Our dealers keep hearing the same thing from fire services, coast watchers and search teams: they want to see over the next hill without calling a helicopter. So we need a small electric camera aircraft that one person carries in, throws by hand and gets back in one piece. It flies itself along waypoints and sends live video from about 10 km out. There's no runway where they work, just stubble, gravel and the odd clearing, and the camera has to survive every landing. We'd sell about 150 a year. It's a premium product. Reliability and easy repair by a dealer with hand tools matter more than the last bit of cost, but tooling must make sense at that volume.

What it has to do: an hour in the air on one charge, 70 km/h flat out, and 5 g in gusts and rough pull-outs. Ready to throw it should weigh no more than 4.5 kg, span no more than 2 m and be no longer than 1.6 m. It must come apart into pieces under 1 m for the back of a car, and go together in about ten minutes. Expect dust and drizzle.

The camera cores are fixed, because we already buy them. The body is 26 mm square and 32 mm long, with a lens 20 mm across sticking out 18 mm. The day core weighs 60 g and the night core 110 g, and users must be able to change from day to night in the field. The camera should look anywhere from the horizon to straight down, out to both sides, and follow a target at 60 degrees a second. Last thing: whoever handles it on the ground must be able to make the propeller safe from outside while the controls stay live.

## Design

## What the throw, the hour and the landing ask

I design for 3.4 kg. The tally of pieces and wiring comes to about 3.67 kg, so I check loads at that.

- **Gusts:** 6 g, a step above the brief's 5 g. Lift is 3.67 × 9.81 × 6 = 216 N.
- **Throw:** wing area is 0.37 m². At a lift coefficient of 1.2 it stalls near 11.5 m/s, which is fast for an arm alone, so the motor must help.
- **Landing:** I assume a deep stall that sinks at 5 m/s.
- **Energy:** 125 W for an hour is 125 Wh. The pack holds 14.8 V × 10.8 Ah = 160 Wh.

## Where the camera, propeller and ground contact go

| Choice | Alternative | Why it loses |
|---|---|---|
| Pusher on a pylon behind the wing | Propeller in the nose | It turns in front of the camera |
| | Motor at the tail | 115 g moved back 0.9 m shifts the balance 28 mm, 14% of the mean chord |
| Airbag, 200 mm deep when filled | 25 mm foam belly | Stopping in 15 mm means 85 g; the bag, stopping in 150 mm, about 8.5 g |
| | Parachute | From 50 m at 5 m/s, an 8 m/s wind carries it 80 m |
| Roll-tilt ball in the nose | Turret under the belly | It touches the ground first |
| Wing in three pieces | Two halves | A centre joint carries 47 N m; a joint 372 mm out carries 15.5 N m |

The 254 mm propeller turns 160 mm above the boom axis, and its tips pass about 15 mm over the pod's tail. The boom therefore runs low, and the tailplane sits on top of the fin, clear of grass. The battery lies right behind the nose to balance the tail.

## Wing and boom joints

A 14.3 mm square aluminium tube with 1 mm walls spans the centre wing. Taken alone it sees 46,900 × 7.14 / 1,573 = 213 MPa at 6 g, against about 275 MPa yield.

The 12 mm square joiners reach 100 mm into each side. Bending at their lightening windows gives 67 MPa, and shear across a window adds up to 90 MPa: 157 MPa at most, under the same yield.

Beyond the joiner's pocket, a 5 mm spruce spar of full depth (about 21 mm) carries 8.8 N m, or about 24 MPa against a bending strength near 65 MPa.

Three nylon M5 screws hold the wing. The rest of the aircraft pulls 153 N at 6 g; on one screw alone that is 11 MPa, where moist nylon bears about 40 MPa. Two nylon dowels shear when a tip strikes.

The boom is a 22 × 21 mm carbon tube. On landing, 0.2 kg of tail at 0.62 m gives about 10 N m, or 58 MPa. Aluminium of the same size would weigh 57 g instead of 33 g and move the balance 4 mm back, which I can't spare. A slit collar clamps the boom, a tapered key sets the fin upright, and a keel tube takes the bending forward to the next bulkhead.

## Landing on air

A servo draws a bolt, a spring swings the belly cover back 174° under the boom, and a 30 mm ducted fan fills the 25 litre bag through a one-way flap. Two 70 mm vents are to blow open on impact, so that it doesn't bounce; drop tests must set the grip of their patches. The bag's middle is 330 mm behind the nose, near the balance point. The elevator goes 45° up to hold the stall.

## Drives against their loads

Surface loads are taken at 80 km/h (302 Pa), full force at half chord.

| Axis | Needs | Has, rated |
|---|---|---|
| Camera roll, 72:18 teeth | 0.25 kg, 5 mm off axis, 6 g: 0.07 N m | 0.20 |
| Camera tilt, 56:28 | 0.18 kg with the night core, 5 mm off axis, 6 g: 0.05 N m | 0.10 |
| Aileron | 0.09 N m | 0.17 |
| Rudder, elevator | 0.08 N m each | 0.12 |
| Bag bolt | An assumed 30 N of bag push puts about 13 N on the bolt; × 2.7 for catch and guide × 0.3 friction: about 11 N | 11 N; 34 N peak, which counts for so short a pull; the push has still to be measured |
| Propeller | 25 A × 0.0106 N m/A = 0.27 N m in the throw | 0.25; 0.38 peak |

The throw lasts seconds, so the motor's peak rating covers it. It should give about 16 N, nearly half the weight. The roll shaft runs in two 20 × 27 × 4 mm bearings, 9 mm between centres. The head hangs 59 mm ahead, so the front one sees about 110 N at 6 g and 160 N at the landing's 8.5 g, within its static rating of about 700 N.

## What the main families are made of, at 150 a year

| Pieces | Material, process | Reason and demand on shape |
|---|---|---|
| Pod, hatch, wing skins, belly cover | PC-ABS, thermoformed, trimmed | One simple tool each; laminating costs hours per shell, injection tools are too dear. Open shells; 2 mm router corners in the outer wing skins |
| Fin, tailplane, surfaces, ball, fairings, saddle | PA12, sintered | Hollow, with lugs and servo pockets built in; needs powder outlets |
| Bulkheads, floor, most ribs | Plywood, laser | Flat, light, glues well |
| Outer spars; nose dowels | Spruce, laser; sawn | Straight grain |
| Skin webs | Rigid foam, laser | Webs and spar caps 20 mm apart hold the 0.5 mm centre skins |
| Firewall, hinge lugs | Phenolic laminate, laser | Flat; the lugs' eyes are drilled |
| Joiners, gimbal plate, hub | Aluminium, milled | Close fits |
| Shafts, collet, gears | Aluminium or brass, turned, hobbed | Round fits and teeth |
| Yoke, cradle | Aluminium sheet, laser, bent | Stiff at 1.9 mm |

Bought: motor, blades, boom tube, servos, gearmotors, bearings, fan, battery, radios, camera and sensors.

## Wires that must part in the field

The battery feeds a power board. The motor's supply passes a 25 A fuse that pulls out from the starboard side: without it the propeller is dead and the controls live. Wing wires climb the pylon and tail wires run inside the boom, with a plug at each field joint. The two aerials stand 215 mm apart in the pylon. The satellite receiver sits in the starboard end of the centre wing, away from motor current.

## Building and mending it

Frames, keel and boom socket are bonded into one pod half in a jig, then the other half closes over them. Boards, fan and bolt are built on the floor, which screws in from below and comes out whole for a dealer. The two rear screws' heads reach 4 mm inside the edge of the airbag panel beneath, so it has notches 6.4 mm wide there. Surfaces hang on 1.5 mm wires held by a screw, so they change without glue. In the field ten screws join boom, tailplane, wings and hatch. The nose comes off with one screw, a 30° twist and a plug.

## Check against the brief

| Target | Verdict |
|---|---|
| 4.5 kg | Met: 3.4 kg planned, about 3.67 kg by tally |
| Span 2 m, length 1.6 m | Met: 1.80 and 1.44 m |
| Pieces under 1 m | Met: longest is boom with fin, 0.82 m |
| One hour | To be tested; 125 W uses 78% of the pack |
| 70 km/h | To be tested; 6 inch pitch at 11,500 rpm is 105 km/h before slip |
| 5 g | To be tested; spars, joiners and wing screws hold 6 g by calculation, the glue joints are unproven |
| Camera view | Met: 10° up to 90° down, 90° each way in roll |
| Following at 60°/s | Missed near dead ahead: rolling at 90°/s follows 60°/s sideways only from 42° off the roll axis (sin 42° = 60/90) |
| Day and night cores | Open: a second nose would change with one screw, but only the day one is drawn. If the night core is thermal, the glass window must become germanium; the buyer has yet to say |
| Throw by hand | To be tested; it stalls near 11.5 m/s, so arm, wind and motor must work together |
| Ten minutes | To be timed |
| Waypoint flight, video at 10 km | To be tested |
| Rough landings | To be tested, sink speed first: 7 m/s instead of 5 would double the 8.5 g. The camera's own shock limit must come from its maker |
| Dust and drizzle | To be tested; boards are to be varnished with their sockets masked, trunnions are wiped by felt, but cooling vents stay open and need baffles if water reaches the sockets |
| Safe propeller | Met: the outside fuse, 200 mm ahead of the propeller, cuts the motor's supply alone |
| Repair with hand tools | Met for boards, servos, control surfaces and airbag; pod and wing panels are glued shut, so dealers get them as finished spares by the first delivery |
| Cost | Not costed; whether the tooling pays at 150 a year has to be worked out from quotes |

Weak spots that stay open:

- With the day camera the balance sits near 36% of the mean chord, the rear edge of what I want. The neutral point is estimated near 50%. If weighing puts the balance further back, the nose needs ballast.
- The throw needs wind or a strong arm, and for some seconds draws the motor fuse's full 25 A. The propeller follows the thrower's hand, so the autopilot must hold it still until it has felt the throw and the blades are past the hand, and leave it still if the thrower breaks off and keeps hold. That logic isn't in the model yet. Trials must set that delay before any aircraft is sold; it costs speed and height.
- Linkage clearances leave about 0.7° of play at the surfaces. Whether they can flutter at 80 km/h has to be worked out; if so, they need closer pins.
- A target dead ahead lies on the roll axis, where the head can't follow quick sideways motion. Before release the buyer must choose: a third axis that swings the camera sideways in the ball, which makes the nose bigger and heavier, or flying so that quick targets stay 42° or more off the nose. The model has no third axis; its drive, its travel and the size of the ball round it have still to be worked out.
- The open belly cover is held by 73 N mm of spring against 62 N mm of weight, so a jolt above 1.2 g swings it down. It needs a catch to hold it open, still to be drawn.

design.py (build123d, millimetres) builds the pieces and their assembly, and ends with product, the parts list, where each made piece names the folder of its shop programs. Its other words: bodies: what moves as one, the first standing still; joins: how the copies of a body hold; joints: a tree, each at 0 in the pose drawn; stops: copies that meet at the end of a range; loops: pins that close a linkage; couples: gears, screws, belts and cables; springs: their two ends; order: each copy with the way it comes from, and how far; show: about six seconds of the product at work; stands: false if it is held, hung or bolted down; yearly: how many are made in a year; spec: the ratings, loads, sizes and flows of such a product; drives: what moves each axis; tools: tool points with their payload; balances: it walks, flies, swims or balances; harnesses: wires and cables with their ends, holds and runs, cut to length. Part 1 of 4:

FILE: design.py
"""Hand-launched reconnaissance aircraft. x to port, y aft from the nose, z up from the belly."""
import math
from functools import cache

from build123d import *


ADD, CUT, KEEP = Mode.ADD, Mode.SUBTRACT, Mode.INTERSECT
HERE = Location()
SIDES = (1, -1)  # port, starboard
BOND, SEAM = 0.15, 0.09  # glue line, and half that of a butt seam
PLY = 3  # frames and ribs
SINTER = 0.75

# Pod: y, half width, bottom, top, height of the widest line, fullness above and below it
BALL_R, ROLL_Z, BOOM_Z = 42, 98, 46
COLLAR_Y, NOSE_Y, POD_END = 90, 122, 676
COLLAR = ((COLLAR_Y, 42, 56, 140, 98, 2, 2), (93, 43, 49, 140, 96, 2, 2.1), (99, 45, 40, 140, 93, 2.1, 2.4),
          (109, 47, 33, 140, 90, 2.2, 2.7), (NOSE_Y, 48, 30, 140, 88, 2.2, 2.9))
POD = (COLLAR[-1], (152, 50, 27, 140, 85, 2.4, 3.1), (190, 52, 19, 140, 82, 2.5, 3.4), (235, 53, 15, 140, 80, 2.5, 3.5),
       (300, 53, 14, 140, 80, 2.5, 3.5), (370, 51, 14, 138, 78, 2.5, 3.5), (420, 45, 17, 130, 72, 2.4, 3.2), (460, 35, 21, 112, 62, 2.1, 2.7),
       (500, 26, 28, 86, 54, 2, 2.3), (550, 20, 30, 63, 47, 2, 2), (600, 16, 31, 61, BOOM_Z, 2, 2), (650, 14, 32, 60, BOOM_Z, 2, 2),
       (POD_END, 14, 32, 60, BOOM_Z, 2, 2))
POD_WALL = 1.2
LINING = POD_WALL + 0.2  # depth of what is bonded inside the pod
PYLON = ((56, 350, 542, 8), (90, 290, 521, 16), (115, 266, 515, 21), (140, 264, 513, 22), (165, 267, 514, 20), (190, 270, 516, 20),
         (210, 272, 517, 20))  # z, front, rear, half width
PYLON_BLEND = 15
THRUST_Z, NACELLE_END, NACELLE_R = 206, 492, 24
NACELLE = ((396, 186, 9), (418, 190, 15), (440, 196, 20), (462, 203, 23), (480, THRUST_Z, NACELLE_R), (522, THRUST_Z, NACELLE_R))  # y, centre, radius
SEAT = ((262, 202), (441, 198))  # y, z of the pylon's cut under the saddle
HATCH_Y, HATCH_Z, HATCH_SCREWS = (127, 260), 121, (133, 254.5)
VENTS, VENT_W = ((180, 268, 92), (228, 292, 80)), 2.5  # front, rear, height
INTAKE = (444, 185, 18, 10)  # y, z, length, height of the hole under each scoop
SCOOP = ((428, 18, 184.5, 10, 12.5), (444, 17.5, 185, 10, 12.5), (462, 14, 188, 9, 12), (478, 9, 192, 6, 8))  # y, x, z, half width, half height
BELLY_Z, RIM = 27, 4
BELLY = ((148, 0), (154, 15), (176, 33), (218, 44), (300, 47), (380, 44), (430, 36), (468, 23), (490, 10), (496, 0))  # y, half width of the rim
COVER = ((0, 210, 404, 0.44), (1.5, 199, 418, 0.58), (5, 189, 434, 0.72), (12, 174, 456, 0.84), (BELLY_Z - RIM - 0.5, 154, 479, 0.93))  # z, front, rear, share of the rim's width
COVER_WALL, COVER_HINGE = 1, (0, 484, 18.8)
PITOT_Y, PITOT_Z, MAST_FOOT, PROBE_SEAT = 168, 184, 7.5, -3.6
AIR_WAYS = {"Pitot": (2, 131), "Static": (-2, 126.5)}  # bore in the mast, height of its hose
HINGE_PIN, HINGE_EYE, HINGE_EARS, HINGE_W, SPRING_X = 3, 8, (8.8, 12), 15.6, 8  # of the belly cover
COVER_OPEN, BUFFER_Y = 174, 597  # its buffer lies under the boom bulkhead
ARMING = (352, 92, 24, 12)  # y, z, length, height of the arming socket's hole, to starboard

# Inside the pod
FRAME_Y = {"front": 296, "rear": 404, "aft": 470, "boom": 596}
STRIP, STRIP_W = 0.8, 12  # strips behind the pod's seam
FLOOR_Z, TRAY_Z = 29, 44
DECK_Z = FLOOR_Z + PLY
FLOOR = ((18, 168), (32, 202), (37, 240), (37, 372), (31, 418), (20, 452))  # half outline
FLOOR_SCREWS = [(s * x, y) for x, y in ((29, 217), (32.5, 338), (27, 411)) for s in SIDES]
BATTERY, BATTERY_Y, STRAP_W = (74, 88, 72), 183, 20
BOARD_T, POST = 1.6, 8
POWER_Y, PILOT_Y, BOARD = 305, 370, (48, 62)
BOARD_HOLES = [(s * 20, t * 27) for s in SIDES for t in SIDES]
BATTERY_ENDS = [BATTERY_Y + s * (BATTERY[1] / 2 + 0.5) for s in (-1, 1)]  # faces of its stops
STOP_TENON = (8, 24)
LIFT_LOOP, SIDE_STOP_Y, SIDE_TENON = (15, 76, 2), 212, 14
SIDE_STOP_X = BATTERY[0] / 2 + 0.5
SERVICE, SERVICE_X = (13, 7, 14), -12
RADIO, RADIO_Y, RADIO_Z = (20, 34, 8), 297, {"Data radio": 57, "Video transmitter": 78}
BRACKET_X, BRACKET, BRACKET_T = -34.5, (70, 57, 11), 1.21  # length, height, foot
RADIO_X = BRACKET_X + BRACKET_T + 0.1
AERIAL_ARM, AERIAL_Z = 19, (118, 90)  # data in the nose of the pylon, video in its tail
FAN_Y, FAN_BORE, DUCT_H, FAN_EARS = 428, 30, 10, 19.5
BAG = ((26, 275), (26, 385), (18, 450))  # half outline of the packed bag
BAG_FILLED, BAG_VENT, BAG_INLET = (500, 250, 200), 70, 26
BAG_SCREWS = [(s * x, y) for x, y in ((30.5, 284), (24.5, 423)) for s in SIDES]
GASKET = (36, 2, 0.6)  # outside, thickness, squeeze
BAG_LAYER, BAG_PANEL = 3, 1.5
BOLT_X, BOLT_Y, BOLT_D, BOLT_EYE, BOLT_PIN, BOLT_TRAVEL = -14, 176.5, 4, 31.5, 14, 8
ESC, ESC_Z = (25, 10, 50), 150
SENSOR_Z, AIRSPEED_Y, NIPPLE, HATCH_GAP = 135, 203, 10, 0.7

# Camera head
ROLL, TILT = 40, 40
BALL_FLAT, BALL_WALL, HEAD_GAP = 28, 1.5, 1
WINDOW_D, WINDOW_Y = 24, -38.5
BALL_SCREWS = [(s * 12, t * 35) for s in SIDES for t in SIDES]
SHEET = 1.9
CRADLE_X, CRADLE_Y, CRADLE_Z, CRADLE_END = 18, -17, (-23, 29), 10
CRADLE_SCREWS, CAMERA_SCREWS = ((8, -18.5), (-8, -18.5)), ((10, 10), (-10, -10))
YOKE_X, YOKE_Y, YOKE_W, CHEEK_SCREW, TRUNNION_SCREWS = 29.5, 47.5, 16, -21, 6
LENS_HOLE, GEARMOTOR_SCREWS = 20.5, (4.5, -4.5)
ROLL_SEAT = (27, 25, 1)  # H7 seat of two 6704 bearings, bore and thickness of its lip
ROLL_SPACER = 5
ROLL_BEARINGS = (ROLL_SEAT[2], ROLL_SEAT[2] + 4 + ROLL_SPACER)
TILT_SEAT = 12.02  # seats of the MF128 bearings, with room for retaining compound
MODULE, BACKLASH = 0.5, 0.025
TEETH = {"roll": (72, 18), "tilt": (56, 28)}
ROLL_CENTRES, TILT_CENTRES = (MODULE * sum(TEETH[axis]) / 2 for axis in ("roll", "tilt"))
SHAFT_SCREWS = [(s * 9.5, t * 9.5) for s in SIDES for t in SIDES]
PLATE_Y, PLATE_T, PLATE_BOSS, PLATE_R, POST_X = 98, 2, ROLL_BEARINGS[1] + 4, 39, 17.5
PLATE_SCREWS = [(s * x, z) for x, z in ((32, 11), (26, -22)) for s in SIDES]
ROLL_STOPS, STOP_SEAT = [(s * 35, -5.5) for s in SIDES], 2.97  # press seats of 3 m6 pins
RETAINER_T, GIMBAL_BOARD, GIMBAL_BOARD_Z, GIMBAL_POST, POST_THREAD = 1.21, (54, 42), 6, 3, 6
SPIGOT_Z, SPIGOT_D, TWIST, LOCK_Z, LOCK_Y = 90, 76, 30, 42, 103
NOSE_LUGS = ((0, 8), (120, 6), (240, 6))  # angle, half width; the wide one lets the nose in one way only
YOKE = Pos(0, BALL_R, ROLL_Z) * Rot(0, -ROLL, 0)
BALL = YOKE * Rot(TILT, 0, 0)

# Propeller drive
PROP_Y, PROP_ANGLE, PIVOT_R = 552, 49, 23
FIREWALL_Y, FIREWALL_D, FAIRING_END = 499, 45.2, 541
MOTOR_Y = FIREWALL_Y + PLY
MOTOR_SCREWS = ((12.5, 0), (-12.5, 0), (0, 9.5), (0, -9.5))  # the 19 x 25 M3 cross of 35 mm outrunners
MOTOR_VENTS = [(s * 8.7, t * 8.7) for s in SIDES for t in SIDES]  # the leads pass the first
FIREWALL_SCREWS, FIREWALL_ARM = ((19.9, 0), (-19.9, 0), (0, 19.9), (0, -19.9)), 8
FAIRING_SCREWS, FAIRING_SCREW_Y = (45, 135, 225, 315), 495.5
HUB = (56, 14, 10)
BLADE = ((8, 8, 5, 0), (20, 14, 3.4, 27), (40, 19, 2.6, 22), (62, 19, 2, 17), (84, 15, 1.5, 13), (98, 10, 1.1, 11), (104, 5, 0.8, 11))  # from the pivot: chord, thickness, pitch angle
BLADE_ROOT, FORK_FLOOR, PLAIN_SHANK = 8, 17.3, 13

# Wing: Clark Y thinned to 10.5 %; station, upper and lower ordinate in % of the chord
FOIL = ((0, 0, 0), (0.5, 1.0, -0.95), (1.25, 1.7, -1.5), (2.5, 2.6, -1.95), (5, 3.95, -2.35), (10, 5.7, -2.65), (20, 7.55, -2.62), (30, 8.2, -2.31),
        (40, 8.2, -1.98), (50, 7.7, -1.65), (60, 6.8, -1.32), (70, 5.5, -0.99), (80, 3.9, -0.66), (90, 2.05, -0.33), (100, 0, 0))
CHORD, TIP_CHORD, SWEEP = 220, 172, 82
BREAK_X, PANEL_SPAN, DIHEDRAL, INCIDENCE = 372, 534, 8, 3
WING_Y, WING_Z = 255, 212
SKIN = 0.5
EDGE = SKIN + BOND  # half thickness of the trailing edge, and depth of the ribs
CENTRE_X, PANEL_X = BREAK_X - 4, (4.2, 518)  # ends of the skins
NOTCH_X, NOTCH_Y = 62, 184  # cut-out in the trailing edge
CUTTER_R = 2  # corners that the router leaves
SPAR_Y, SPAR_Z, SPAR, SPAR_WALL = 53, 2.3, 14.287, 1
JOINER, JOINER_REACH, LATCH_X = 12, 100, 291
BLOCK_X, RIB_BAY, PANEL_RIBS = 29, 110, (125, 248, 384)
*CENTRE_RIBS, END_RIB = (BLOCK_X + k * (RIB_BAY + PLY) - PLY / 2 for k in (1, 2, 3))
FOAM, CENTRE_WEBS, CAP_Y = 3, dict(zip("ABCDEF", (38, 78, 98, 118, 138, 158))), 58
PANEL_WEBS = {"Front": ((12, 94), (395, 134)), "Rear": ((12, 132), (395, 164))}
TRAILING_WEB = ((12, 180), (123, 194))
HALF_LAP = 5  # height at which ribs and webs are slotted into each other
NOSE_DOWEL, DOWEL_Y, DOWEL_Z = 5, (3.35, 3.65), 0.1  # in the leading edge: diameter, depth of its axis at root and tip, height
RECEIVER, RECEIVER_Z = (26, 26, 9), 5  # in the starboard end of the centre wing, far from the motor's current
REAR_SPAR_Y, PEG_Y, PEG_Z, WIRE_Y = 179, 148, 4.5, 108
WEB, WEB_T = ((10.5, 65), (511.5, 131)), 5  # ends and thickness of the outer spar
WING_SCREWS, WING_SEAT_Z, WING_WELL, WING_DOWELS, WIRE_HOLE = ((0, 30), (11.5, 136), (-11.5, 136)), 10, 9.5, (75, 160), 17
AILERON, AILERON_R, HORN_X = ((128, 188), (PANEL_X[1], 214)), 5, 228  # ends of the hinge line
AILERON_LUGS = (85, -35, -155, -275)
WING = Pos(0, WING_Y, WING_Z) * Rot(-INCIDENCE, 0, 0)
PANEL = {s: WING * Pos(s * BREAK_X, 0, SPAR_Z) * Rot(0, -s * DIHEDRAL, 0) * Pos(0, 0, -SPAR_Z) for s in SIDES}

# Tail
BOOM_D, BOOM_WALL, BOOM_Y = 22, 0.5, (614.5, 1234.5)
KEEL_D, KEEL_WALL, KEEL_Y, LINER = 20.637, 0.5, (468, 612), 90  # 13/16 inch tube, also as the liner of the boom
SOCKET_Y, SOCKET_D, BOOM_SCREW_Y = (590, 690), 24.4, 684
TAIL_Y, TAIL_Z, TAIL_SET, SLEEVE_Y = 1294, 239, 2, (1165, 1398)
SLEEVE_WALL = 1.2  # where the fin is bonded on the boom
FIN = ((52, 1178, 1404, 8), (62, 1197, 1406, 8.5), (80, 1211, 1410, 8.5), (130, 1238, 1421, 8), (180, 1265, 1432, 7.4), (237, 1295, 1445, 6.8))  # z, front, rear, half width
RUDDER_AT, RUDDER_RAKE, RUDDER_R, RUDDER_LUGS = (0, 1356, 85), 10, 4.6, (-10, 60, 122)
RUDDER = ((-16, 54), (118, 60), (132, 56), (138, 44))  # along the hinge, chord
TAILPLANE = ((0, 0, 112, 6.7), (60, 3, 112, 6.6), (165, 22, 112, 5.2), (188, 36, 112, 4.7), (200, 58, 112, 4.2))  # x, front, rear, half thickness
ELEVATOR_AT, ELEVATOR_R, ELEVATOR_LUGS = (-52, 76, 0), 4.2, (-128, -20, 124, 232)
TAIL_SEAT, TAIL_SCREWS, TAIL_SCREW_Z, TAIL_PEG_Y, TAIL_WIRE_Y = -7, ((8, 44), (-8, 44)), 3, 60, 22
FIN_HEAD = ((-18, 4, 10), (-7, 11.8, 18), (0, 14, 24))  # under the seat: height, half width, half length
TAIL = Pos(0, TAIL_Y, TAIL_Z) * Rot(TAIL_SET, 0, 0)

# Servo linkages: x along the hinge, y from servo to horn, z along arm and horn
ARM, LONG_LINK, SHORT_LINK, CLEVIS = 15, 60, 38, 16
CASES = {"wing": (3.5, 33.5, -22, 8, -5, 5), "tail": (3.5, 22.5, -17.5, 6, -3, 5)}  # 30 x 30 x 10, and 8 thick where weight counts
BAYS = {"wing": (-5.5, 40, -24, 13.5), "tail": (-5, 29, -20, 13)}
BAY_SCREWS = {"wing": ((36.8, -5), (-1.2, -18)), "tail": ((25.8, 1), (-1, -16))}
SERVO, BAY = CASES["wing"], BAYS["wing"]
HINGE_WIRE, HINGE_GAP, LUG = 1.5, 0.8, 3
PIVOT, PIVOT_DRILL = 1.54, 1.55  # least size of the hinge bores and horn holes, and their drill
BLIND_END, TIP_SCREW = 4.6, -298  # a hinge wire lies between the blind end of its bore and a screw


def between(rows, at):
    """The row at a station, on curves that pass through the given rows and never overshoot them."""
    k = max(0, min(len(rows) - 2, sum(r[0] <= at for r in rows) - 1))
    rates = [[(v - u) / (b[0] - a[0]) for u, v in zip(a, b)] for a, b in zip(rows, rows[1:])]
    slopes = [rates[0], *([2 * p * q / (p + q) if p * q > 0 else 0 for p, q in zip(a, b)] for a, b in zip(rates, rates[1:])), rates[-1]]
    h = rows[k + 1][0] - rows[k][0]
    t = (at - rows[k][0]) / h
    return [(1 + 2 * t) * (1 - t) ** 2 * a + t * (1 - t) ** 2 * h * p + t * t * (3 - 2 * t) * b + t * t * (t - 1) * h * q
            for a, b, p, q in zip(rows[k], rows[k + 1], slopes[k], slopes[k + 1])]


def steps(a, b, count):
    return [a + (b - a) * k / count for k in range(count + 1)]


def hoop(points):
    """A smooth closed outline."""
    return Wire([Edge.make_spline([Vector(p) for p in points], periodic=True, parameters=list(range(len(points) + 1)))])


def inset(outline, station, wall, axis):
    """The points of outline(station), moved inward in their plane until the wall, square to the surface, is as given."""
    here, before, after = ([Vector(p) for p in outline(station + d)] for d in (0, -0.5, 0.5))
    middle, moved = sum(here, Vector()) / len(here), []
    for k, point in enumerate(here):
        out = (here[(k + 1) % len(here)] - here[k - 1]).cross(Vector(axis)).normalized()
        out *= math.copysign(1, out.dot(point - middle))
        moved.append(point - out * wall * math.hypot(1, (after[k] - before[k]).dot(out)))
    return moved


def pod_outline(y, rows=POD):
    _, half, low, high, mid, above, below = between(rows, y)
    points = []
    for turn in steps(math.pi, 3 * math.pi, 28)[:-1]:
        c, s = math.cos(turn), math.sin(turn)
        power, rise = (above, high - mid) if s > 0 else (below, mid - low)
        reach = (abs(c) ** power + abs(s) ** power) ** (-1 / power)
        points.append((half * reach * c, y, mid + rise * reach * s))
    return points


def collar_outline(y):
    return pod_outline(y, COLLAR)


def pod_top(point):
    _, half, _, high, mid, power, _ = between(POD, point.Y)
    return mid + (high - mid) * (1 - abs(point.X / half) ** power) ** (1 / power)


def pod_side(y, z):
    _, half, low, high, mid, above, below = between(POD, y)
    power, rise = (above, high - mid) if z > mid else (below, mid - low)
    return half * (1 - (abs(z - mid) / rise) ** power) ** (1 / power)


def pylon_line(t):
    """One line up the pylon, at an angle round it from the front: out of the pod, through the blend, to the top."""
    def point(z, t=t):
        _, front, rear, half = between(PYLON, z)
        return Vector(half * math.sin(t) * (0.94 + 0.36 * math.cos(t)), front + (rear - front) * (1 - math.cos(t)) / 2, z)
    foot = point(POD[0][3])
    for _ in range(8):
        foot = point(pod_top(foot))
    toe = foot + (point(foot.Z, t + 0.2) - point(foot.Z, t - 0.2)).cross(Vector(0, 0, 1)).normalized() * PYLON_BLEND * min(1, 2.2 - 2 * math.cos(t))
    line = [Vector(foot.X, toe.Y, 42), *(Vector(toe.X, toe.Y, pod_top(toe) - under) for under in (12, 3)), foot, *map(point, steps(foot.Z + 20, PYLON[-1][0], 3))]
    for _ in range(2):  # rounds the corners
        line = [line[0], *(a + (b - a) * k for a, b in zip(line, line[1:]) for k in (0.25, 0.75)), line[-1]]
    return [line[0], *line[2:-2], line[-1]]


def nacelle_outline(y):
    _, z, r = between(NACELLE, y)
    return [(r * math.cos(t), y, z + r * math.sin(t)) for t in steps(math.pi, 3 * math.pi, 16)[:-1]]


def belly_outline(z, front=BELLY[0][0], rear=BELLY[-1][0], share=1.0):
    stretch = (rear - front) / (BELLY[-1][0] - BELLY[0][0])
    half = [(w * share, front + (y - BELLY[0][0]) * stretch, z) for y, w in BELLY]
    return half + [(-x, y, z) for x, y, z in half[-2:0:-1]]


@cache
def hull(wall=0.0):
    return Solid.make_loft([hoop(inset(pod_outline, y, wall, (0, 1, 0))) for y in steps(NOSE_Y - 8, POD_END + 8, 30)])


@cache
def pylon(wall=0.0):
    rings = list(zip(*map(pylon_line, steps(-math.pi / 2, 1.5 * math.pi, 24)[:-1])))

    def point(k, i):
        up = rings[k + 1][i] - rings[k - 1][i] if 0 < k < len(rings) - 1 else Vector(0, 0, 1)
        return rings[k][i] - (rings[k][(i + 1) % len(rings[k])] - rings[k][i - 1]).cross(up).normalized() * wall
    return Solid.make_loft([hoop([point(k, i) for i in range(len(ring))]) for k, ring in enumerate(rings)])


@cache
def nacelle(wall=0.0):
    return Solid.make_loft([hoop(inset(nacelle_outline, y, wall, (0, 1, 0))) for y in steps(NACELLE[0][0], NACELLE[-1][0], 12)])


@cache
def fuselage(wall=0.0):
    """Pod, pylon and nacelle as one body, less a wall."""
    return hull(wall).fuse(pylon(wall)).fuse(nacelle(wall))


@cache
def collar_body(wall=0.0):
    stations = [COLLAR_Y + (NOSE_Y - 0.3 - COLLAR_Y) * t ** 1.4 for t in steps(0, 1, 9)]
    return Solid.make_loft([hoop(inset(collar_outline, y, wall, (0, 1, 0))) for y in stations])


def chord_at(x):
    """Leading edge and chord of an outer panel."""
    return SWEEP * x / PANEL_SPAN, CHORD + (TIP_CHORD - CHORD) * x / PANEL_SPAN


def foil(x, side, depth=0.0):
    """The upper (1) or lower (-1) line of the wing section, nose to tail, at a depth under the surface."""
    front, chord = chord_at(x)
    line = [Vector(front + chord * row[0] / 100, chord * row[side] / 100 + side * EDGE * row[0] / 100) for row in FOIL]
    ways = [Vector(0, side), *(((b - a).normalized() + (c - b).normalized()).normalized() for a, b, c in zip(line, line[1:], line[2:])), Vector(1, 0)]
    return [(p.X + side * depth * w.Y, p.Y - side * depth * w.X) for p, w in zip(line, ways)]


def foil_edge(x, side, depth=0.0):
    points = [Vector(p) for p in foil(x, side, depth)]
    marks = [math.sqrt(row[0]) for row in FOIL]
    ends = [Vector(0, points[1].Y / marks[1]), (points[-1] - points[-2]) / (marks[-1] - marks[-2]) * 1.03]
    return Edge.make_spline(points, ends, parameters=marks, scale=False)


def tail_section(front, rear, half, wall=0.0):
    """A symmetric four-digit section, chord along x, less a wall."""
    def point(t):
        return Vector(front + (rear - front) * t * t, half * (2.969 * t - 1.26 * t ** 2 - 3.516 * t ** 4 + 2.843 * t ** 6 - 1.015 * t ** 8))
    side = [tuple(point(t) + (point(t + 0.001) - point(t)).cross(Vector(0, 0, 1)).normalized() * wall)[:2] for t in steps(0, 0.92 if wall else 1, 10)]
    with BuildSketch() as section:
        with BuildLine():
            add(Edge.make_spline([Vector(p) for p in side[::-1] + [(u, -v) for u, v in side[1:]]], parameters=list(range(21))))
            Line(side[-1], (side[-1][0], -side[-1][1]))
        make_face()
    return section.face()


def level(z):
    """A level sketch plane whose first axis points aft."""
    return Plane((0, 0, z), (0, 1, 0), (0, 0, 1))


@cache
def cover_body(wall=0.0, top=COVER[-1][0]):
    """The belly bulge, less a wall."""
    outlines = []
    for z in (top * t ** 1.6 for t in steps(0, 1, 8)):
        row, below, above = (between(COVER, z + d) for d in (0, -0.1, 0.1))
        rates = [abs(a - b) * 5 * k for a, b, k in zip(above[1:], below[1:], (1, 1, BELLY[4][1]))]
        lift = wall * (1 - z / top)
        front, rear, side = (wall * math.hypot(1, rate) - lift * rate for rate in rates)
        outlines.append(hoop(belly_outline(z + lift, row[1] + front, row[2] - rear, row[3] - side / BELLY[4][1])))
    return Solid.make_loft(outlines)


def surface(x, y, side, depth=0.0):
    """Height of the wing's upper or lower surface."""
    edge, low, high = foil_edge(x, side, depth).geom_adaptor(), 0.0, math.sqrt(FOIL[-1][0])
    for _ in range(30):
        middle = (low + high) / 2
        low, high = (middle, high) if edge.Value(middle).X() < y else (low, middle)
    return edge.Value(low).Y()


def on_line(ends, x):
    (x0, y0), (x1, y1) = ends
    return y0 + (y1 - y0) * (x - x0) / (x1 - x0)


# ---------------------------------------------------------------- places

def facing(origin, z, x=None):
    return Plane(origin, x_dir=x, z_dir=z).location


def aft(y, z, x=0):
    """A place whose z points aft and whose y points down."""
    return facing((x, y, z), (0, 1, 0), (1, 0, 0))


def forward(y, z=0, x=0):
    """A place whose z points forward and whose y points up."""
    return facing((x, y, z), (0, -1, 0), (1, 0, 0))


def sideways(x, y=0, z=0, side=1):
    """A place whose z points to one side and whose x points aft."""
    return facing((side * x, y, z), (side, 0, 0), (0, 1, 0))


def handed(place, side, flat=False):
    """The place itself on the port side, and its mirror image on the other; a flat piece is turned over."""
    if side > 0:
        return place
    plane = Plane(place)
    origin, x, z = (Vector(-v.X, v.Y, v.Z) for v in (plane.origin, plane.x_dir, plane.z_dir))
    return facing(origin, -z, x) if flat else facing(origin, z, -x)


def spot(place, x=0, y=0, z=0):
    return [round(v, 3) for v in (place * Pos(x, y, z)).position]


def way(place, x=0, y=0, z=0):
    return [round(v, 6) for v in (place * Pos(x, y, z)).position - place.position]


def aileron_place():
    """On the hinge line at the horn, square to the flat underside of the port panel."""
    inner, outer, ahead = (Vector(x, y, surface(x, y, -1)) for x, y in ((HORN_X, on_line(AILERON, HORN_X)), AILERON[1], (HORN_X, 130)))
    down = (outer - inner).cross(ahead - inner).normalized()
    return facing(inner - down * AILERON_R, down, inner - outer)


def arming_place():
    """On the starboard wall; z points out of it and x aft."""
    y, z = ARMING[:2]
    here, behind, above = (Vector(-pod_side(u, v), u, v) for u, v in ((y, z), (y + 1, z), (y, z + 1)))
    return facing(here, (above - here).cross(behind - here), behind - here)


def web_place(ends):
    """Upright on a line in the plan of a wing panel; x runs along it and y up."""
    run = Vector(ends[1]) - Vector(ends[0])
    return facing((*ends[0], 0), run.cross(Vector(0, 0, 1)), run)


def linkage(hinge, link, rise=0.0):
    """Places of the horn's hinge, the servo and the rod of a parallelogram."""
    servo = hinge * Pos(0, -math.sqrt(link ** 2 - rise ** 2), rise)
    return {"hinge": hinge, "servo": servo, "link": link, "rod": servo * Pos(0, 0, ARM) * Rot(-math.degrees(math.asin(rise / link)), 0, 0)}


AILERON_HINGE = aileron_place()
AILERON_SERVO = linkage(AILERON_HINGE, LONG_LINK)["servo"]
RUDDER_HINGE = Pos(RUDDER_AT) * Rot(-RUDDER_RAKE, 0, 0) * facing((0, 0, 0), (-1, 0, 0), (0, 0, 1))
LATCH_Z = DECK_Z + SERVO[5] - SKIN
BOLT_Z = LATCH_Z - ARM
LINKS = {"left aileron": linkage(PANEL[1] * AILERON_HINGE, LONG_LINK),
         "right aileron": linkage(PANEL[-1] * handed(AILERON_HINGE, -1), LONG_LINK),
         "rudder": linkage(RUDDER_HINGE, LONG_LINK, 3.6),
         "elevator": linkage(TAIL * Pos(ELEVATOR_AT), SHORT_LINK, 1.9),
         "bolt": linkage(facing((BOLT_X, BOLT_Y + BOLT_EYE, LATCH_Z), (0, 0, -1), (1, 0, 0)), SHORT_LINK)}
SIZE = {name: "tail" if name in ("rudder", "elevator") else "wing" for name in LINKS}
HAND = {name: -1 if name == "right aileron" else 1 for name in LINKS}
HINGE_SCREWS = [*(handed(PANEL[1] * AILERON_HINGE * sideways(-TIP_SCREW, side=-1), s) for s in SIDES),
                RUDDER_HINGE * sideways(RUDDER[-1][0] - 2), TAIL * sideways(TAILPLANE[-1][0] - 2, ELEVATOR_AT[1])]
WEB_PLACE, ARMING_PLACE = web_place(WEB), arming_place()
DOWEL_ENDS = [Vector(x, chord_at(x)[0] + y, DOWEL_Z) for x, y in zip((WEB[0][0] + 1, WEB[1][0]), DOWEL_Y)]
AERIALS = [Pos(0, FRAME_Y["front"] - AERIAL_ARM, AERIAL_Z[0]), Pos(0, FRAME_Y["aft"] + PLY + AERIAL_ARM, AERIAL_Z[1]) * Rot(0, 0, 180)]
RECEIVER_PLACE = WING * Pos(0.5 + RECEIVER[0] / 2 - CENTRE_X, CENTRE_WEBS["B"], RECEIVER_Z)
SERVICE_PLACE = Pos(SERVICE_X, BATTERY_ENDS[1] + PLY + 0.1 + SERVICE[1] / 2, TRAY_Z + PLY + 0.1)
PROP = Pos(0, PROP_Y, THRUST_Z) * Rot(0, PROP_ANGLE, 0) * aft(0, 0)
BLADES = [PROP * Rot(0, 0, turn) * Pos(PIVOT_R, 0, 0) for turn in (0, 180)]
PLATE = aft(PLATE_Y, ROLL_Z)
GIMBAL_DECK = PLATE * Pos(0, 0, PLATE_BOSS + RETAINER_T + GIMBAL_POST)
GEARMOTORS = [forward(PLATE_Y + PLATE_T, ROLL_Z - ROLL_CENTRES), BALL * sideways(CRADLE_X, 0, TILT_CENTRES)]
FAIRING_SEATS = [Pos(0, FAIRING_SCREW_Y, THRUST_Z) * Rot(0, turn, 0) * Pos(0, 0, NACELLE_R) for turn in FAIRING_SCREWS]


# ---------------------------------------------------------------- features, added to the piece being built

def block(x0, x1, y0, y1, z0, z1, mode=ADD, at=HERE):
    with Locations(at * Pos((x0 + x1) / 2, (y0 + y1) / 2, (z0 + z1) / 2)):
        Box(abs(x1 - x0), abs(y1 - y0), abs(z1 - z0), mode=mode)


def boss(d, z0, z1, *places, mode=ADD):
    with Locations(*(place * Pos(0, 0, (z0 + z1) / 2) for place in places or [HERE])):
        Cylinder(d / 2, abs(z1 - z0), mode=mode)


def bore(d, z0, z1, *places):
    boss(d, z0, z1, *places, mode=CUT)


def funnel(d0, d1, z0, z1, place, mode=CUT):
    with Locations(place * Pos(0, 0, (z0 + z1) / 2)):
        Cone(d0 / 2, d1 / 2, z1 - z0, mode=mode)


def holes(d, *centres):
    with Locations(*centres):
        Circle(d / 2, mode=CUT)


def panel(x0, x1, y0, y1, r=0, mode=ADD):
    with Locations(((x0 + x1) / 2, (y0 + y1) / 2)):
        if r:
            RectangleRounded(abs(x1 - x0), abs(y1 - y0), r, mode=mode)
        else:
            Rectangle(abs(x1 - x0), abs(y1 - y0), mode=mode)


def figure(corners, r=0.0, grow=0.0):
    """A sketch through corners, rounded and grown."""
    corners = list(corners)
    if sum(a[0] * b[1] - a[1] * b[0] for a, b in zip(corners, corners[1:] + corners[:1])) < 0:
        corners.reverse()
    with BuildSketch() as sketch:
        Polygon(*corners, align=None)
        if r:
            fillet(sketch.vertices(), r)
        if grow:
            offset(amount=grow)
    return sketch.face()


def both_sides(half):
    return [*half, *((-x, y) for x, y in half[::-1])]


def turn(*profile, mode=ADD):
    """A revolve about z through (radius, z)."""
    revolve(Plane.XZ * figure(profile), Axis.Z, mode=mode)


def flat_piece(sketch, thickness, centred=False):
    with BuildPart() as piece:
        extrude(sketch.sketch, thickness / (2 if centred else 1), dir=(0, 0, 1), both=centred)
    return piece.part


def mirrored(part):
    with BuildPart() as piece:
        add(part)
        mirror(about=Plane.YZ, mode=Mode.REPLACE)
    return piece.part


def gear_outline(teeth):
    """Involute teeth of 20 degrees, one of them on +x."""
    pitch, pressure = MODULE * teeth / 2, math.radians(20)
    base, tip, root = pitch * math.cos(pressure), pitch + MODULE, pitch - 1.25 * MODULE
    start = max(base, root)

    def flank(r, side, k):
        roll = math.acos(min(1, base / r))
        half = (math.pi * MODULE / 2 - BACKLASH) / (2 * pitch) + math.tan(pressure) - pressure - math.tan(roll) + roll
        angle = 2 * math.pi * k / teeth + side * half
        return r * math.cos(angle), r * math.sin(angle)
    edges = []
    for k in range(teeth):
        for side in SIDES:
            edges.append(Edge.make_three_point_arc(flank(start, side, k), flank(pitch, side, k), flank(tip, side, k)))
            if start > root:
                edges.append(Edge.make_line(flank(root, side, k), flank(start, side, k)))
        edges += [Edge.make_line(flank(tip, -1, k), flank(tip, 1, k)), Edge.make_line(flank(root, 1, k), flank(root, -1, k + 1))]
    return Face(Wire(edges))


# ---------------------------------------------------------------- pod

def pod_cuts():
    """What the router takes off each formed half, as corners in y and z: hatch, wing seat, motor."""
    under = THRUST_Z - NACELLE_R - 0.5
    return ([(HATCH_Y[0] - 0.5, 150), (HATCH_Y[0] - 0.5, HATCH_Z - HATCH_GAP), (HATCH_Y[1] + 0.5, HATCH_Z - HATCH_GAP), (HATCH_Y[1] + 0.5, 150)],
            [(SEAT[0][0], 230), *SEAT, (SEAT[1][0], 230)],
            [(NACELLE_END, 240), (NACELLE_END, under), (545, under), (545, 240)])


@cache
def make_left_pod_half():
    with BuildPart() as half:
        add(fuselage())
        block(SEAM, 80, NOSE_Y, POD_END, BELLY_Z, 260, KEEP)
        add(fuselage(POD_WALL), mode=CUT)
        with BuildSketch(Plane.YZ):
            for corners in pod_cuts():
                add(figure(corners))
            for front, rear, z in VENTS:
                with Locations(((front + rear) / 2, z)):
                    SlotOverall(rear - front, VENT_W)
            with Locations(INTAKE[:2]):
                SlotOverall(*INTAKE[2:])
        extrude(amount=80, mode=CUT)
    return half.part


def make_right_pod_half():
    with BuildPart() as half:
        add(mirrored(make_left_pod_half()))
        with BuildSketch(Plane.YZ):
            with Locations(ARMING[:2]):
                SlotOverall(*ARMING[2:])
        extrude(amount=-80, mode=CUT)
    return half.part


def seam_strip(y0, y1, z0, z1):
    """Laps both halves of the pod behind their seam, and lines up their edges."""
    with BuildPart() as strip:
        add(fuselage(LINING))
        block(-STRIP_W / 2, STRIP_W / 2, y0, y1, z0, z1, KEEP)
        add(fuselage(LINING + STRIP), mode=CUT)
    return strip.part


def make_pylon_strip():
    return seam_strip(255, 290, 150, 200)


def make_spine_strip():
    return seam_strip(542, 588, 52, 90)


def make_keel_strip():
    return seam_strip(498, 588, 20, 40)


def make_hatch():
    with BuildPart() as hatch:
        add(hull())
        block(-60, 60, *HATCH_Y, HATCH_Z, 150, KEEP)
        add(hull(POD_WALL), mode=CUT)
        bore(3.4, 130, 150, *(Pos(0, y) for y in HATCH_SCREWS))
        bore(MAST_FOOT + 0.3, 130, 150, Pos(0, PITOT_Y))
    return hatch.part


def make_hatch_seal():
    """Foam under each long edge of the hatch, drawn 0.3 into the sill."""
    edge = [(pod_side(y, HATCH_Z), y) for y in steps(138, 250, 8)]
    with BuildSketch() as seal:
        with BuildLine():
            outer, inner = Spline(*edge), Spline(*((x - 3, y) for x, y in edge))
            for t in (0, 1):
                Line(outer @ t, inner @ t)
        make_face()
    return flat_piece(seal, 1, True)


def hatch_post(y):
    """The hole for an insert, under one end of the hatch."""
    bore(4, 128, 150, Pos(0, y))


def make_hatch_ledge():
    with BuildPart() as room:
        add(hull(LINING + 3.2))
        block(-5, 5, 240, 260, 131, 150, CUT)
    with BuildPart() as ledge:
        add(hull(LINING))
        block(-60, 60, 250.5, 266, 112, 150, KEEP)
        add(room.part, mode=CUT)
        hatch_post(HATCH_SCREWS[1])
    return ledge.part


def make_sensor_pad():
    """Under the hatch: a flat for the airspeed sensor, and the elbows of the pitot and static lines."""
    with BuildPart() as pad:
        block(-11, 11, PITOT_Y - 6, AIRSPEED_Y + 9, SENSOR_Z, 145)
        add(hull(LINING), mode=KEEP)
        block(-7, 7, PITOT_Y + 8, AIRSPEED_Y + 5, SENSOR_Z + 1.2, 145, CUT)
        boss(10.5, SENSOR_Z - 10.5, SENSOR_Z, Pos(0, PITOT_Y))
        boss(3, 0, NIPPLE, *(aft(PITOT_Y, z) for _, z in AIR_WAYS.values()))
        bore(MAST_FOOT + 0.3, SENSOR_Z - 1, 145, Pos(0, PITOT_Y))
        for y, z in AIR_WAYS.values():
            bore(1.6, z - 0.9, 145, Pos(0, PITOT_Y + y))
            bore(1.4, y, NIPPLE, aft(PITOT_Y, z))
    return pad.part


def make_pitot_mast():
    with BuildPart() as mast:
        for z, half_chord, half_width in ((137, 9, 4.5), (150, 6.5, 3.2), (PITOT_Z, 5, 2.4)):
            with BuildSketch(Plane((0, PITOT_Y, z))):
                Ellipse(half_width, half_chord)
        loft()
        add(hull(-BOND), mode=CUT)
        boss(MAST_FOOT, SENSOR_Z - 0.9, 141, Pos(0, PITOT_Y))
        head = aft(PITOT_Y, PITOT_Z)
        boss(6.4, -10, 9, head)
        bore(4.2, -10, PROBE_SEAT, head)
        bore(3.2, PROBE_SEAT, -0.9, head)  # static chamber
        bore(2.2, -0.9, 3, head)  # the probe's inner tube is sealed in here
        bore(1.6, 130, PITOT_Z, *(Pos(0, PITOT_Y + y) for y, _ in AIR_WAYS.values()))
    return mast.part


def bayonet(y0, y1, play, turned, mode):
    for angle, half in NOSE_LUGS:
        block(-half - play, half + play, y0, y1, SPIGOT_D / 2 - 2, SPIGOT_D / 2 + 3 + play, mode, Pos(0, 0, SPIGOT_Z) * Rot(0, angle + turned, 0))


def make_nose_ring():
    with BuildPart() as room:
        add(hull(LINING + 1.6))
        block(-60, 60, NOSE_Y + 4, 150, 0, 150, KEEP)
        block(-5, 5, NOSE_Y, 150, 132.2, 150, CUT)
        bore(10, 0, 8, aft(NOSE_Y, LOCK_Z))
    with BuildPart() as ring:
        add(hull(LINING))
        block(-60, 60, NOSE_Y - 0.3, 137.5, 0, 150, KEEP)
        add(room.part, mode=CUT)
        bore(SPIGOT_D + 0.5, -1, 9, aft(NOSE_Y, SPIGOT_Z))
        bayonet(NOSE_Y - 1, NOSE_Y + 5, 0.5, TWIST, CUT)
        funnel(SPIGOT_D + 2.5, SPIGOT_D + 0.5, -0.3, 0.7, aft(NOSE_Y, SPIGOT_Z))
        for angle, half in NOSE_LUGS:  # each lug climbs a ramp that draws the nose home, and ends on a stop
            seat = Pos(0, NOSE_Y + 4, SPIGOT_Z) * Rot(0, angle, 0) * Pos(0, 0, SPIGOT_D / 2 + 0.4)
            ramp = [(-half - 5, -1), (half + 2, -1), (half + 2, 0), (half - 5, 0.3), (-half, 0.3), (-half, 3), (-half - 5, 3)]
            extrude(seat * figure(ramp), 2.8, dir=way(seat, z=1))
        bore(4, -1, 9, aft(NOSE_Y, LOCK_Z))
        for side in SIDES:  # the battery's front corners
            block(side * 30, side * (SIDE_STOP_X + 2.5), NOSE_Y + 3, BATTERY_ENDS[0], TRAY_Z + PLY + 1, TRAY_Z + PLY + 10)
            block(side * SIDE_STOP_X, side * (SIDE_STOP_X + 2.5), NOSE_Y + 3, BATTERY_ENDS[0] + 10, TRAY_Z + PLY + 1, TRAY_Z + PLY + 10)
        hatch_post(HATCH_SCREWS[0])
    return ring.part


def pod_section(y):
    """The inside of the pod at a station, in x and z."""
    plane = Plane.XZ.offset(-y)
    return plane.to_local_coords(fuselage(LINING).intersect(Face.make_rect(600, 600, plane)).faces()[0])


def main_frame(y, half, arch):
    """A horseshoe over the equipment floor, with a tongue up the pylon to the saddle."""
    with BuildSketch() as frame:
        add(pod_section(y))
        panel(-60, 60, 42, 197, mode=KEEP)
        panel(-half, half, -20, arch, half - 4, CUT)
    return flat_piece(frame, PLY)


def make_front_bulkhead():
    return main_frame(FRAME_Y["front"], 39, 124)


def make_rear_bulkhead():
    return main_frame(FRAME_Y["rear"] + PLY, 34, 116)


def make_aft_bulkhead():
    with BuildSketch() as frame:
        add(pod_section(FRAME_Y["aft"] + PLY))
        panel(-60, 60, 30, 165, mode=KEEP)
        holes(KEEL_D + 0.25, (0, BOOM_Z))
        panel(-15, 15, 63, 84, 9, CUT)
    return flat_piece(frame, PLY)


def make_boom_bulkhead():
    with BuildSketch() as frame:
        add(pod_section(FRAME_Y["boom"] + PLY))
        holes(2 * SOCKET[0][0] + 0.2, (0, BOOM_Z))
    return flat_piece(frame, PLY)


def make_battery_tray():
    plane = Plane.XY.offset(TRAY_Z)
    with BuildSketch() as tray:
        add(plane.to_local_coords(hull(LINING).intersect(Face.make_rect(200, 1600, plane)).faces()[0]))
        panel(-60, 60, BATTERY_ENDS[0] + 0.5, BATTERY_ENDS[1] + 10, mode=KEEP)
        for side in SIDES:
            panel(side * (STOP_TENON[0] - 0.1), side * (STOP_TENON[1] + 0.1), BATTERY_ENDS[1] - 0.1, BATTERY_ENDS[1] + PLY + 0.1, mode=CUT)
            panel(side * BATTERY[0] / 2, side * (BATTERY[0] / 2 + 3), BATTERY_Y - STRAP_W / 2 - 1, BATTERY_Y + STRAP_W / 2 + 1, 1, CUT)
            panel(side * (SIDE_STOP_X - 0.1), side * (SIDE_STOP_X + PLY + 0.1), SIDE_STOP_Y - SIDE_TENON / 2 - 0.1, SIDE_STOP_Y + SIDE_TENON / 2 + 0.1, mode=CUT)
        for front in (148, 197):
            panel(-26, 26, front, front + 21, 8, CUT)
    return flat_piece(tray, PLY)


def make_battery_stop():
    with BuildSketch() as stop:
        panel(-32, 32, PLY + 0.1, PLY + 10, 2)
        for side in SIDES:
            panel(side * STOP_TENON[0], side * STOP_TENON[1], 0.1, PLY + 1)
    return flat_piece(stop, PLY)


def make_side_stop():
    with BuildSketch() as stop:
        panel(-12, 12, PLY + 0.1, PLY + 12, 2)
        panel(-SIDE_TENON / 2, SIDE_TENON / 2, 0.1, PLY + 1)
    return flat_piece(stop, PLY)


def make_aerial_foot():
    """Stands an aerial off a bulkhead."""
    face = AERIAL_ARM - 0.1
    with BuildPart() as foot:
        extrude(Plane.YZ * figure([(0, 0), (0, -PLY), (face, -PLY), (face, 14), (face - 2.5, 14), (face - 4, 3), (5, 0)]), 4.5, both=True)
        boss(9, -PLY, 0)
        bore(5.2, -PLY, 0)
    return foot.part


def make_radio_bracket():
    """Holds both radios in the air from the vents, and spreads their heat."""
    (length, height, foot), t = BRACKET, BRACKET_T
    with BuildPart() as bracket:
        with BuildSketch(Plane.YZ):
            panel(0, 2 * height, 0, 2 * foot, 2 * t)
            panel(t, 3 * height, t, 3 * foot, t, CUT)
        extrude(amount=length / 2, both=True)
        with BuildSketch():
            panel(-length / 2, length / 2, -height, height, 3)
        extrude(amount=foot, mode=KEEP)
    return bracket.part


def cover_inside(y):
    """Half the width inside the belly cover's edge."""
    _, front, rear, share = COVER[-1]
    return hoop(belly_outline(0, front, rear, share)).distance_to_with_closest_points(Edge.make_line((0, y), (60, y)))[1].X - 1.2 * COVER_WALL


def make_belly_rim():
    with BuildPart() as rim:
        extrude(Face(hoop(belly_outline(BELLY_Z - RIM))), RIM - BOND, dir=(0, 0, 1))
        extrude(Pos(0, 0, BELLY_Z - 1) * figure(both_sides(FLOOR), 8, 2), 12, dir=(0, 0, 1))
        extrude(figure(both_sides(FLOOR), 8, 0.4), 50, dir=(0, 0, 1), mode=CUT)
        with BuildSketch(Plane.XY.offset(DECK_Z)):
            for x, y in FLOOR_SCREWS:
                panel(x - math.copysign(3.5, x), x + math.copysign(12, x), y - 4, y + 4, 3)
            add(figure(both_sides(FLOOR), 8, 1.5), mode=KEEP)
            holes(2.3, *FLOOR_SCREWS)
        extrude(amount=7.5)
        for side in SIDES:
            block(*(side * x for x in HINGE_EARS), COVER_HINGE[1] - 3.5, COVER_HINGE[1] + 3.5, COVER_HINGE[2], BELLY_Z - 1)
            boss(HINGE_EYE, *HINGE_EARS, sideways(*COVER_HINGE, side))
            for y in (204, 232):  # a tapered lip centres the cover as it shuts
                x = cover_inside(y) - 0.45
                with BuildSketch(Plane(forward(y, BELLY_Z - RIM))):
                    add(figure([(side * (x + u), v) for u, v in ((-3.6, 0.5), (0, 0.5), (0, -0.5), (-2.6, -5.5), (-3.6, -5.5))]))
            loft(ruled=True)
        bore(HINGE_PIN + 0.1, -20, 20, sideways(*COVER_HINGE))
        block(-20, 20, COVER_HINGE[1] + 4.5, BELLY[-1][0] + 1, 0, BELLY_Z - RIM + 0.7, CUT)  # room for the open hinge
    return rim.part


def make_floor():
    y = spot(LINKS["bolt"]["servo"])[1]
    with BuildSketch() as floor:
        add(figure(both_sides(FLOOR), 8))
        holes(3.2, *FLOOR_SCREWS)
        holes(4, *((u, middle + v) for u, v in BOARD_HOLES for middle in (POWER_Y, PILOT_Y)))
        holes(4, *BAG_SCREWS)
        holes(GASKET[0] + 0.3, (0, FAN_Y))
        panel(BOLT_X + BAY[0] - 0.3, BOLT_X + BAY[1] + 0.3, y - BAY[3] - 0.3, y - BAY[2] + 0.3, CUTTER_R, CUT)
    return flat_piece(floor, PLY)


def wing_face(x, depth=0.0, rear=None):
    """The wing's section in y and z, at a depth under the skin, cut off at the rear."""
    upper, lower = foil_edge(x, 1, depth), foil_edge(x, -1, depth)
    if depth > 0:
        upper, lower = upper.trim(0, 0.96), lower.trim(0, 0.96)
    with BuildSketch() as section:
        add(Face(Wire([upper, lower, Edge.make_line(upper @ 1, lower @ 1)])))
        if rear:
            panel(-10, rear, -30, 30, mode=KEEP)
    return section.face()


def make_wing_saddle():
    """The wing's seat on the pylon, bonded to both main bulkheads."""
    half = ((0, 268), (9, 274), (17, 298), (22, 335), (26, 380), (27.5, 415), (27.5, SEAT[1][0] - 1))
    front, rear = FRAME_Y["front"], FRAME_Y["rear"]
    with BuildPart() as saddle:
        with BuildSketch(Plane.XY.offset(190)):
            with BuildLine():
                Spline(*((-x, y) for x, y in half[:0:-1]), *half)
                Line(half[-1], (-half[-1][0], half[-1][1]))
            make_face()
        extrude(amount=18)
        extrude(Plane.YZ * figure([(y, z + BOND) for y, z in SEAT] + [(SEAT[1][0], 180), (SEAT[0][0], 180)]), 40, both=True, mode=CUT)
        block(-10, 10, front + PLY + BOND, rear - BOND, 186, 201.6)
        block(-6, 6, 280, front - BOND, 188, 203)
        block(-17, 17, 384, 397, 190, 201.6)
        block(-6, 6, rear + PLY + BOND, 421, 190, 200)
        extrude(WING * Pos(0, 0, -0.06) * (Plane.YZ * wing_face(0)), 40, both=True, mode=CUT)
        block(-7.5, 7.5, WIRE_Y - 22, WIRE_Y + 18, -40, 10, CUT, WING)
        block(-7.5, 7.5, 48, 68, -40, -9.5, CUT, WING)
        bore(6, -40, 10, *(WING * Pos(p) for p in WING_SCREWS))
        bore(6.1, -11, 10, *(WING * Pos(0, y) for y in WING_DOWELS))
    return saddle.part


@cache
def make_left_scoop():
    def hood(wall, rows):
        return Solid.make_loft([Wire.make_ellipse(a - wall, b - wall, Plane(forward(y - wall * (k == 0), z, x))) for k, (y, x, z, a, b) in enumerate(rows)])
    with BuildPart() as duct:
        add(hood(1.6, SCOOP[:-1]))
        add(pylon(-1.4), mode=CUT)
        add(nacelle(-1.4), mode=CUT)
    with BuildPart() as scoop:
        add(hood(0, SCOOP))
        add(pylon(-0.2), mode=CUT)
        add(nacelle(-0.22), mode=CUT)
        add(duct.part, mode=CUT)
        with BuildSketch(Plane.YZ):
            with Locations(INTAKE[:2]):
                SlotOverall(*INTAKE[2:])
        extrude(amount=21.5, mode=CUT)
        bore(2, 0, 30, facing((13.4, 452, 183), (-0.12, 1, 0.04)))  # clears the round of the formed crease under the nacelle
    return scoop.part


def make_right_scoop():
    return mirrored(make_left_scoop())


# ---------------------------------------------------------------- airbag

def make_belly_cover():
    with BuildPart() as cover:
        add(cover_body())
        add(cover_body(COVER_WALL, COVER[-1][0] + 3), mode=CUT)
    return cover.part


def make_cover_hinge():
    """A fork outside the rim's ears, with a groove for the leg of the spring."""
    (_, y, z), r = COVER_HINGE, HINGE_EYE / 2
    with BuildPart() as leaf:
        extrude(Plane.YZ * figure([(y, z + 2), (y - 26, z + 2), (y - 26, z - 8.2), (y, z + 0.1 - r)]), HINGE_W, both=True)
        add(cover_body(-BOND), mode=CUT)
        boss(HINGE_EYE, -HINGE_W, HINGE_W, sideways(*COVER_HINGE))
        block(-HINGE_EARS[1] - 0.2, HINGE_EARS[1] + 0.2, y - r - 0.7, y + 10, 0, 30, CUT)
        block(SPRING_X - 0.9, SPRING_X + 0.9, y - 10, y, z - 3.8, 30, CUT)
        bore(HINGE_PIN + 0.2, -20, 20, sideways(*COVER_HINGE))
    return leaf.part


def make_cover_catch():
    with BuildPart() as catch:
        block(BOLT_X - 5, BOLT_X + 5, BOLT_Y + 1.5, BOLT_Y + 7, 0, BOLT_Z + 5)
        block(BOLT_X - 5, BOLT_X + 12, BOLT_Y - 2, BOLT_Y + 8, 0, BOLT_Z - 5)
        add(cover_body(COVER_WALL + BOND, BOLT_Z + 6), mode=KEEP)
        eye = aft(BOLT_Y, BOLT_Z - 0.19, BOLT_X)
        bore(BOLT_D + 0.4, 0, 10, eye)
        funnel(BOLT_D + 0.4, BOLT_D + 3.6, 4.2, 7, eye)
    return catch.part


def make_bolt():
    r, end = BOLT_D / 2, BOLT_EYE + 2.5
    with BuildPart() as bolt:
        turn((0, 0), (r - 0.8, 0), (r, 1.4), (r, end), (0, end))
        for side in SIDES:
            block(side, side * 3, -3, 3, BOLT_EYE - 3.5, end, CUT)
        bore(1.6, -3, 3, facing((0, 0, BOLT_EYE), (1, 0, 0)))
        bore(1.55, -3, 3, facing((0, 0, BOLT_PIN), (1, 0, 0)))
    return bolt.part


def make_bolt_guide():
    """Its slot ends the bolt's travel both ways."""
    top = FLOOR_Z - BOLT_Z - 0.1
    with BuildPart() as guide:
        block(-4, 4, -top, 4, 9.5, 26.5)
        block(-6, 10, -top, -top + 1.5, 9.5, 26.5)
        bore(BOLT_D + 0.25, 0, 30)
        block(-5, 5, -0.9, 0.9, BOLT_PIN - 0.75, BOLT_PIN + BOLT_TRAVEL + 0.75, CUT)
    return guide.part


def make_fan_duct():
    r = FAN_BORE / 2
    with BuildPart() as duct:
        seat, spigot = GASKET[1] - GASKET[2] - PLY, GASKET[0] / 2
        turn((r, seat), (spigot, seat), (spigot, 0.1), (spigot + 2, 0.1), (spigot + 2, 1.2), (r + 1.6, 3), (r + 1.6, DUCT_H), (r, DUCT_H))
        for side in SIDES:
            block(-3, 3, side * (r + 1), side * (FAN_EARS + 3), 0.1, DUCT_H)
            bore(1.75, 2, DUCT_H, Pos(0, side * FAN_EARS))
    return duct.part

def bag_body(wall=0.0, past=0.0):
    """The packed bag, narrowing downward."""
    top, bottom = FLOOR_Z - BAG_PANEL - 0.1, 7
    low = ((20, 281), (20, 372), (13, 414))

    def outline(z):
        t = (z - bottom) / (top - bottom)
        half = [(a + (c - a) * t - wall * i, b + (d - b) * t + wall * k) for (a, b), (c, d), (i, k) in zip(low, BAG, ((1, 1), (1, 0), (0.85, -1.8)))]
        return (Pos(0, 0, z) * figure(both_sides(half), 9 - wall)).outer_wire()
    return Solid.make_loft([outline(bottom + wall), outline(top + past)], True)


def bag_gores(seam=6):
    """The flat pieces of the 25 litre bag, in coated ripstop nylon of 0.06. Hook and loop holds a patch on each vent until the landing blows it open."""
    (length, width, depth), gores = BAG_FILLED, {}
    for name, size in (("top", (width, length)), ("sole", (width, length + 2 * depth)), ("port side", (depth, length)), ("starboard side", (depth, length)),
                       ("port patch", (BAG_VENT + 20,) * 2), ("starboard patch", (BAG_VENT + 20,) * 2)):
        with BuildSketch() as gore:
            RectangleRounded(size[0] + 2 * seam, size[1] + 2 * seam, seam)
            if name == "top":  # bonded to the panel round this mouth
                add(Pos(0, -(BAG[0][1] + BAG[1][1]) / 2) * figure(both_sides(BAG), 9, -BAG_LAYER), mode=CUT)
            elif name.endswith("side"):
                holes(BAG_VENT, (0, 0))
        gores[name] = gore.face()
    return gores


def make_airbag():
    with BuildPart() as bag:
        add(bag_body())
        fillet(bag.edges().group_by(Axis.Z)[0], BAG_LAYER)
        add(bag_body(BAG_LAYER, 4), mode=CUT)
    return bag.part


def make_airbag_panel():
    """The bag's stiff base, screwed under the floor."""
    with BuildSketch() as base:
        add(figure(both_sides(((35, 274), (35, 292), (27, 306), (28.4, 426), (19, 450.5))), 8))
        holes(BAG_INLET, (0, FAN_Y))
        holes(3.4, *BAG_SCREWS)
        for x, y in FLOOR_SCREWS[-2:]:  # notches round the heads of the rear floor screws
            panel(x - math.copysign(3.2, x), x + math.copysign(12, x), y - 3.2, y + 3.2, CUTTER_R, CUT)
    return flat_piece(base, BAG_PANEL)


def make_inlet_flap():
    """Bonded by its tab; the fan lifts it, and the bag's pressure shuts it."""
    with BuildSketch() as flap:
        Circle(BAG_INLET / 2 + 2)
        panel(-8, 8, -28, 0, 2)
    return flat_piece(flap, 0.5)


def make_duct_gasket():  # drawn into the end of the duct
    return make_ring(GASKET[0], FAN_BORE, GASKET[1])


# ---------------------------------------------------------------- camera head

def make_nose_collar():
    rear = NOSE_Y - 0.3
    with BuildPart() as room:
        add(collar_body(BALL_WALL))
        block(-60, 60, rear - 2, 130, 0, 150, CUT)
        block(-60, 60, 80, COLLAR_Y + 1.2, 0, 150, CUT)
        for x, z in PLATE_SCREWS:
            block(x - math.copysign(3, x), math.copysign(60, x), PLATE_Y + PLATE_T, PLATE_Y + 9, ROLL_Z + z - 3, ROLL_Z + z + 3, CUT)
        bore(12, -15, 25, aft(LOCK_Y, LOCK_Z))
    with BuildPart() as collar:
        add(collar_body())
        add(room.part, mode=CUT)
        bore(2 * (BALL_R - 2), -1, 3, aft(COLLAR_Y, ROLL_Z))
        boss(SPIGOT_D, -1, 7.3, aft(rear, SPIGOT_Z))
        bayonet(NOSE_Y + 4.3, NOSE_Y + 7, 0, 0, ADD)
        funnel(SPIGOT_D, SPIGOT_D - 2.6, 7.3, 9.3, aft(rear, SPIGOT_Z), ADD)
        bore(SPIGOT_D - 4.4, -3, 10, aft(rear, SPIGOT_Z))
        bore(1.75, 0, 8, *(aft(PLATE_Y + PLATE_T, ROLL_Z + z, x) for x, z in PLATE_SCREWS))
        bore(7.5, -15, 0, aft(LOCK_Y, LOCK_Z))
        bore(3.4, 0, 25, aft(LOCK_Y, LOCK_Z))
    return collar.part


def make_cheek():
    """Covers one arm of the yoke, and half of the drum behind the ball."""
    rear, inner = COLLAR_Y - BALL_R - HEAD_GAP, BALL_FLAT + HEAD_GAP

    def bullet(r, end):
        with BuildPart() as solid:
            with BuildSketch(Plane.YZ):
                with BuildLine():
                    RadiusArc((-r, 0), (0, r), r)
                    Polyline((0, r), (end, r), (end, 0), (-r, 0))
                make_face()
            revolve(axis=Axis.Y)
        return solid.part
    seat = sideways(YOKE_X + SHEET, CHEEK_SCREW)
    with BuildPart() as room:
        add(bullet(BALL_R - 1.7, rear + 1))
        bore(7, 0, 12, seat)
        for side in SIDES:
            block(YOKE_X, 45, 30, 38, side * (YOKE_W / 2 + 0.15), side * (YOKE_W / 2 + 1.6), CUT)
    with BuildPart() as cheek:
        add(bullet(BALL_R, rear))
        add(room.part, mode=CUT)
        block(-50, 0.15, -50, 60, -50, 50, CUT)
        with BuildSketch():
            panel(-inner, inner, -70, 22, 12)
        extrude(amount=50, both=True, mode=CUT)
        bore(2.3, -1, 12, seat)
        bore(4.4, 1.2, 12, seat)
    return cheek.part


@cache
def ball_shell():
    with BuildPart() as room:
        Sphere(BALL_R - BALL_WALL, rotation=(0, 90, 0))
        block(BALL_WALL - BALL_FLAT, BALL_FLAT - BALL_WALL, -50, 50, -50, 50, KEEP)
        bore(8, -9, 40, *(aft(0, z, x) for x, z in BALL_SCREWS))
        bore(6, 0, 30, *(forward(CRADLE_Y - SHEET, z, x) for x, z in CRADLE_SCREWS))
        bore(WINDOW_D + 4, -2.5, 10, forward(WINDOW_Y))
    with BuildPart() as shell:
        Sphere(BALL_R, rotation=(0, 90, 0))
        block(-BALL_FLAT, BALL_FLAT, -50, 50, -50, 50, KEEP)
        add(room.part, mode=CUT)
        bore(YOKE_W + 1.2, -40, 40, sideways(0))
    return shell.part


def make_ball_front():
    with BuildPart() as half:
        add(ball_shell())
        block(-50, 50, 0, 50, -50, 50, CUT)
        bore(WINDOW_D - 3, -5, 10, forward(WINDOW_Y))
        bore(WINDOW_D + 0.6, -5, 0, forward(WINDOW_Y))
        bore(1.75, -8, 0, *(aft(0, z, x) for x, z in BALL_SCREWS))
        bore(1.75, 0, 7, *(forward(CRADLE_Y - SHEET, z, x) for x, z in CRADLE_SCREWS))
    return half.part


def make_ball_rear():
    with BuildPart() as half:
        add(ball_shell())
        block(-50, 50, -50, 0, -50, 50, CUT)
        bore(2.4, 0, 3, *(aft(0, z, x) for x, z in BALL_SCREWS))
        bore(5, 3, 40, *(aft(0, z, x) for x, z in BALL_SCREWS))
        boss(5, -0.5, 3, Rot(-TILT, 0, 0) * sideways(BALL_FLAT, 0, 18))  # stop pin, meets the yoke's arm
    return half.part


def channel(half, base, end):
    """A bent U in x and y: inner half width, inner face of the base, end of the legs."""
    out = math.copysign(SHEET, base - end)
    with BuildSketch() as section:
        panel(-half - SHEET, half + SHEET, base + out, end - 5 * out, 2 * SHEET)
        panel(-half, half, base, end - 9 * out, SHEET, CUT)
        panel(-50, 50, end, end - 10 * out, mode=CUT)
    return section.sketch
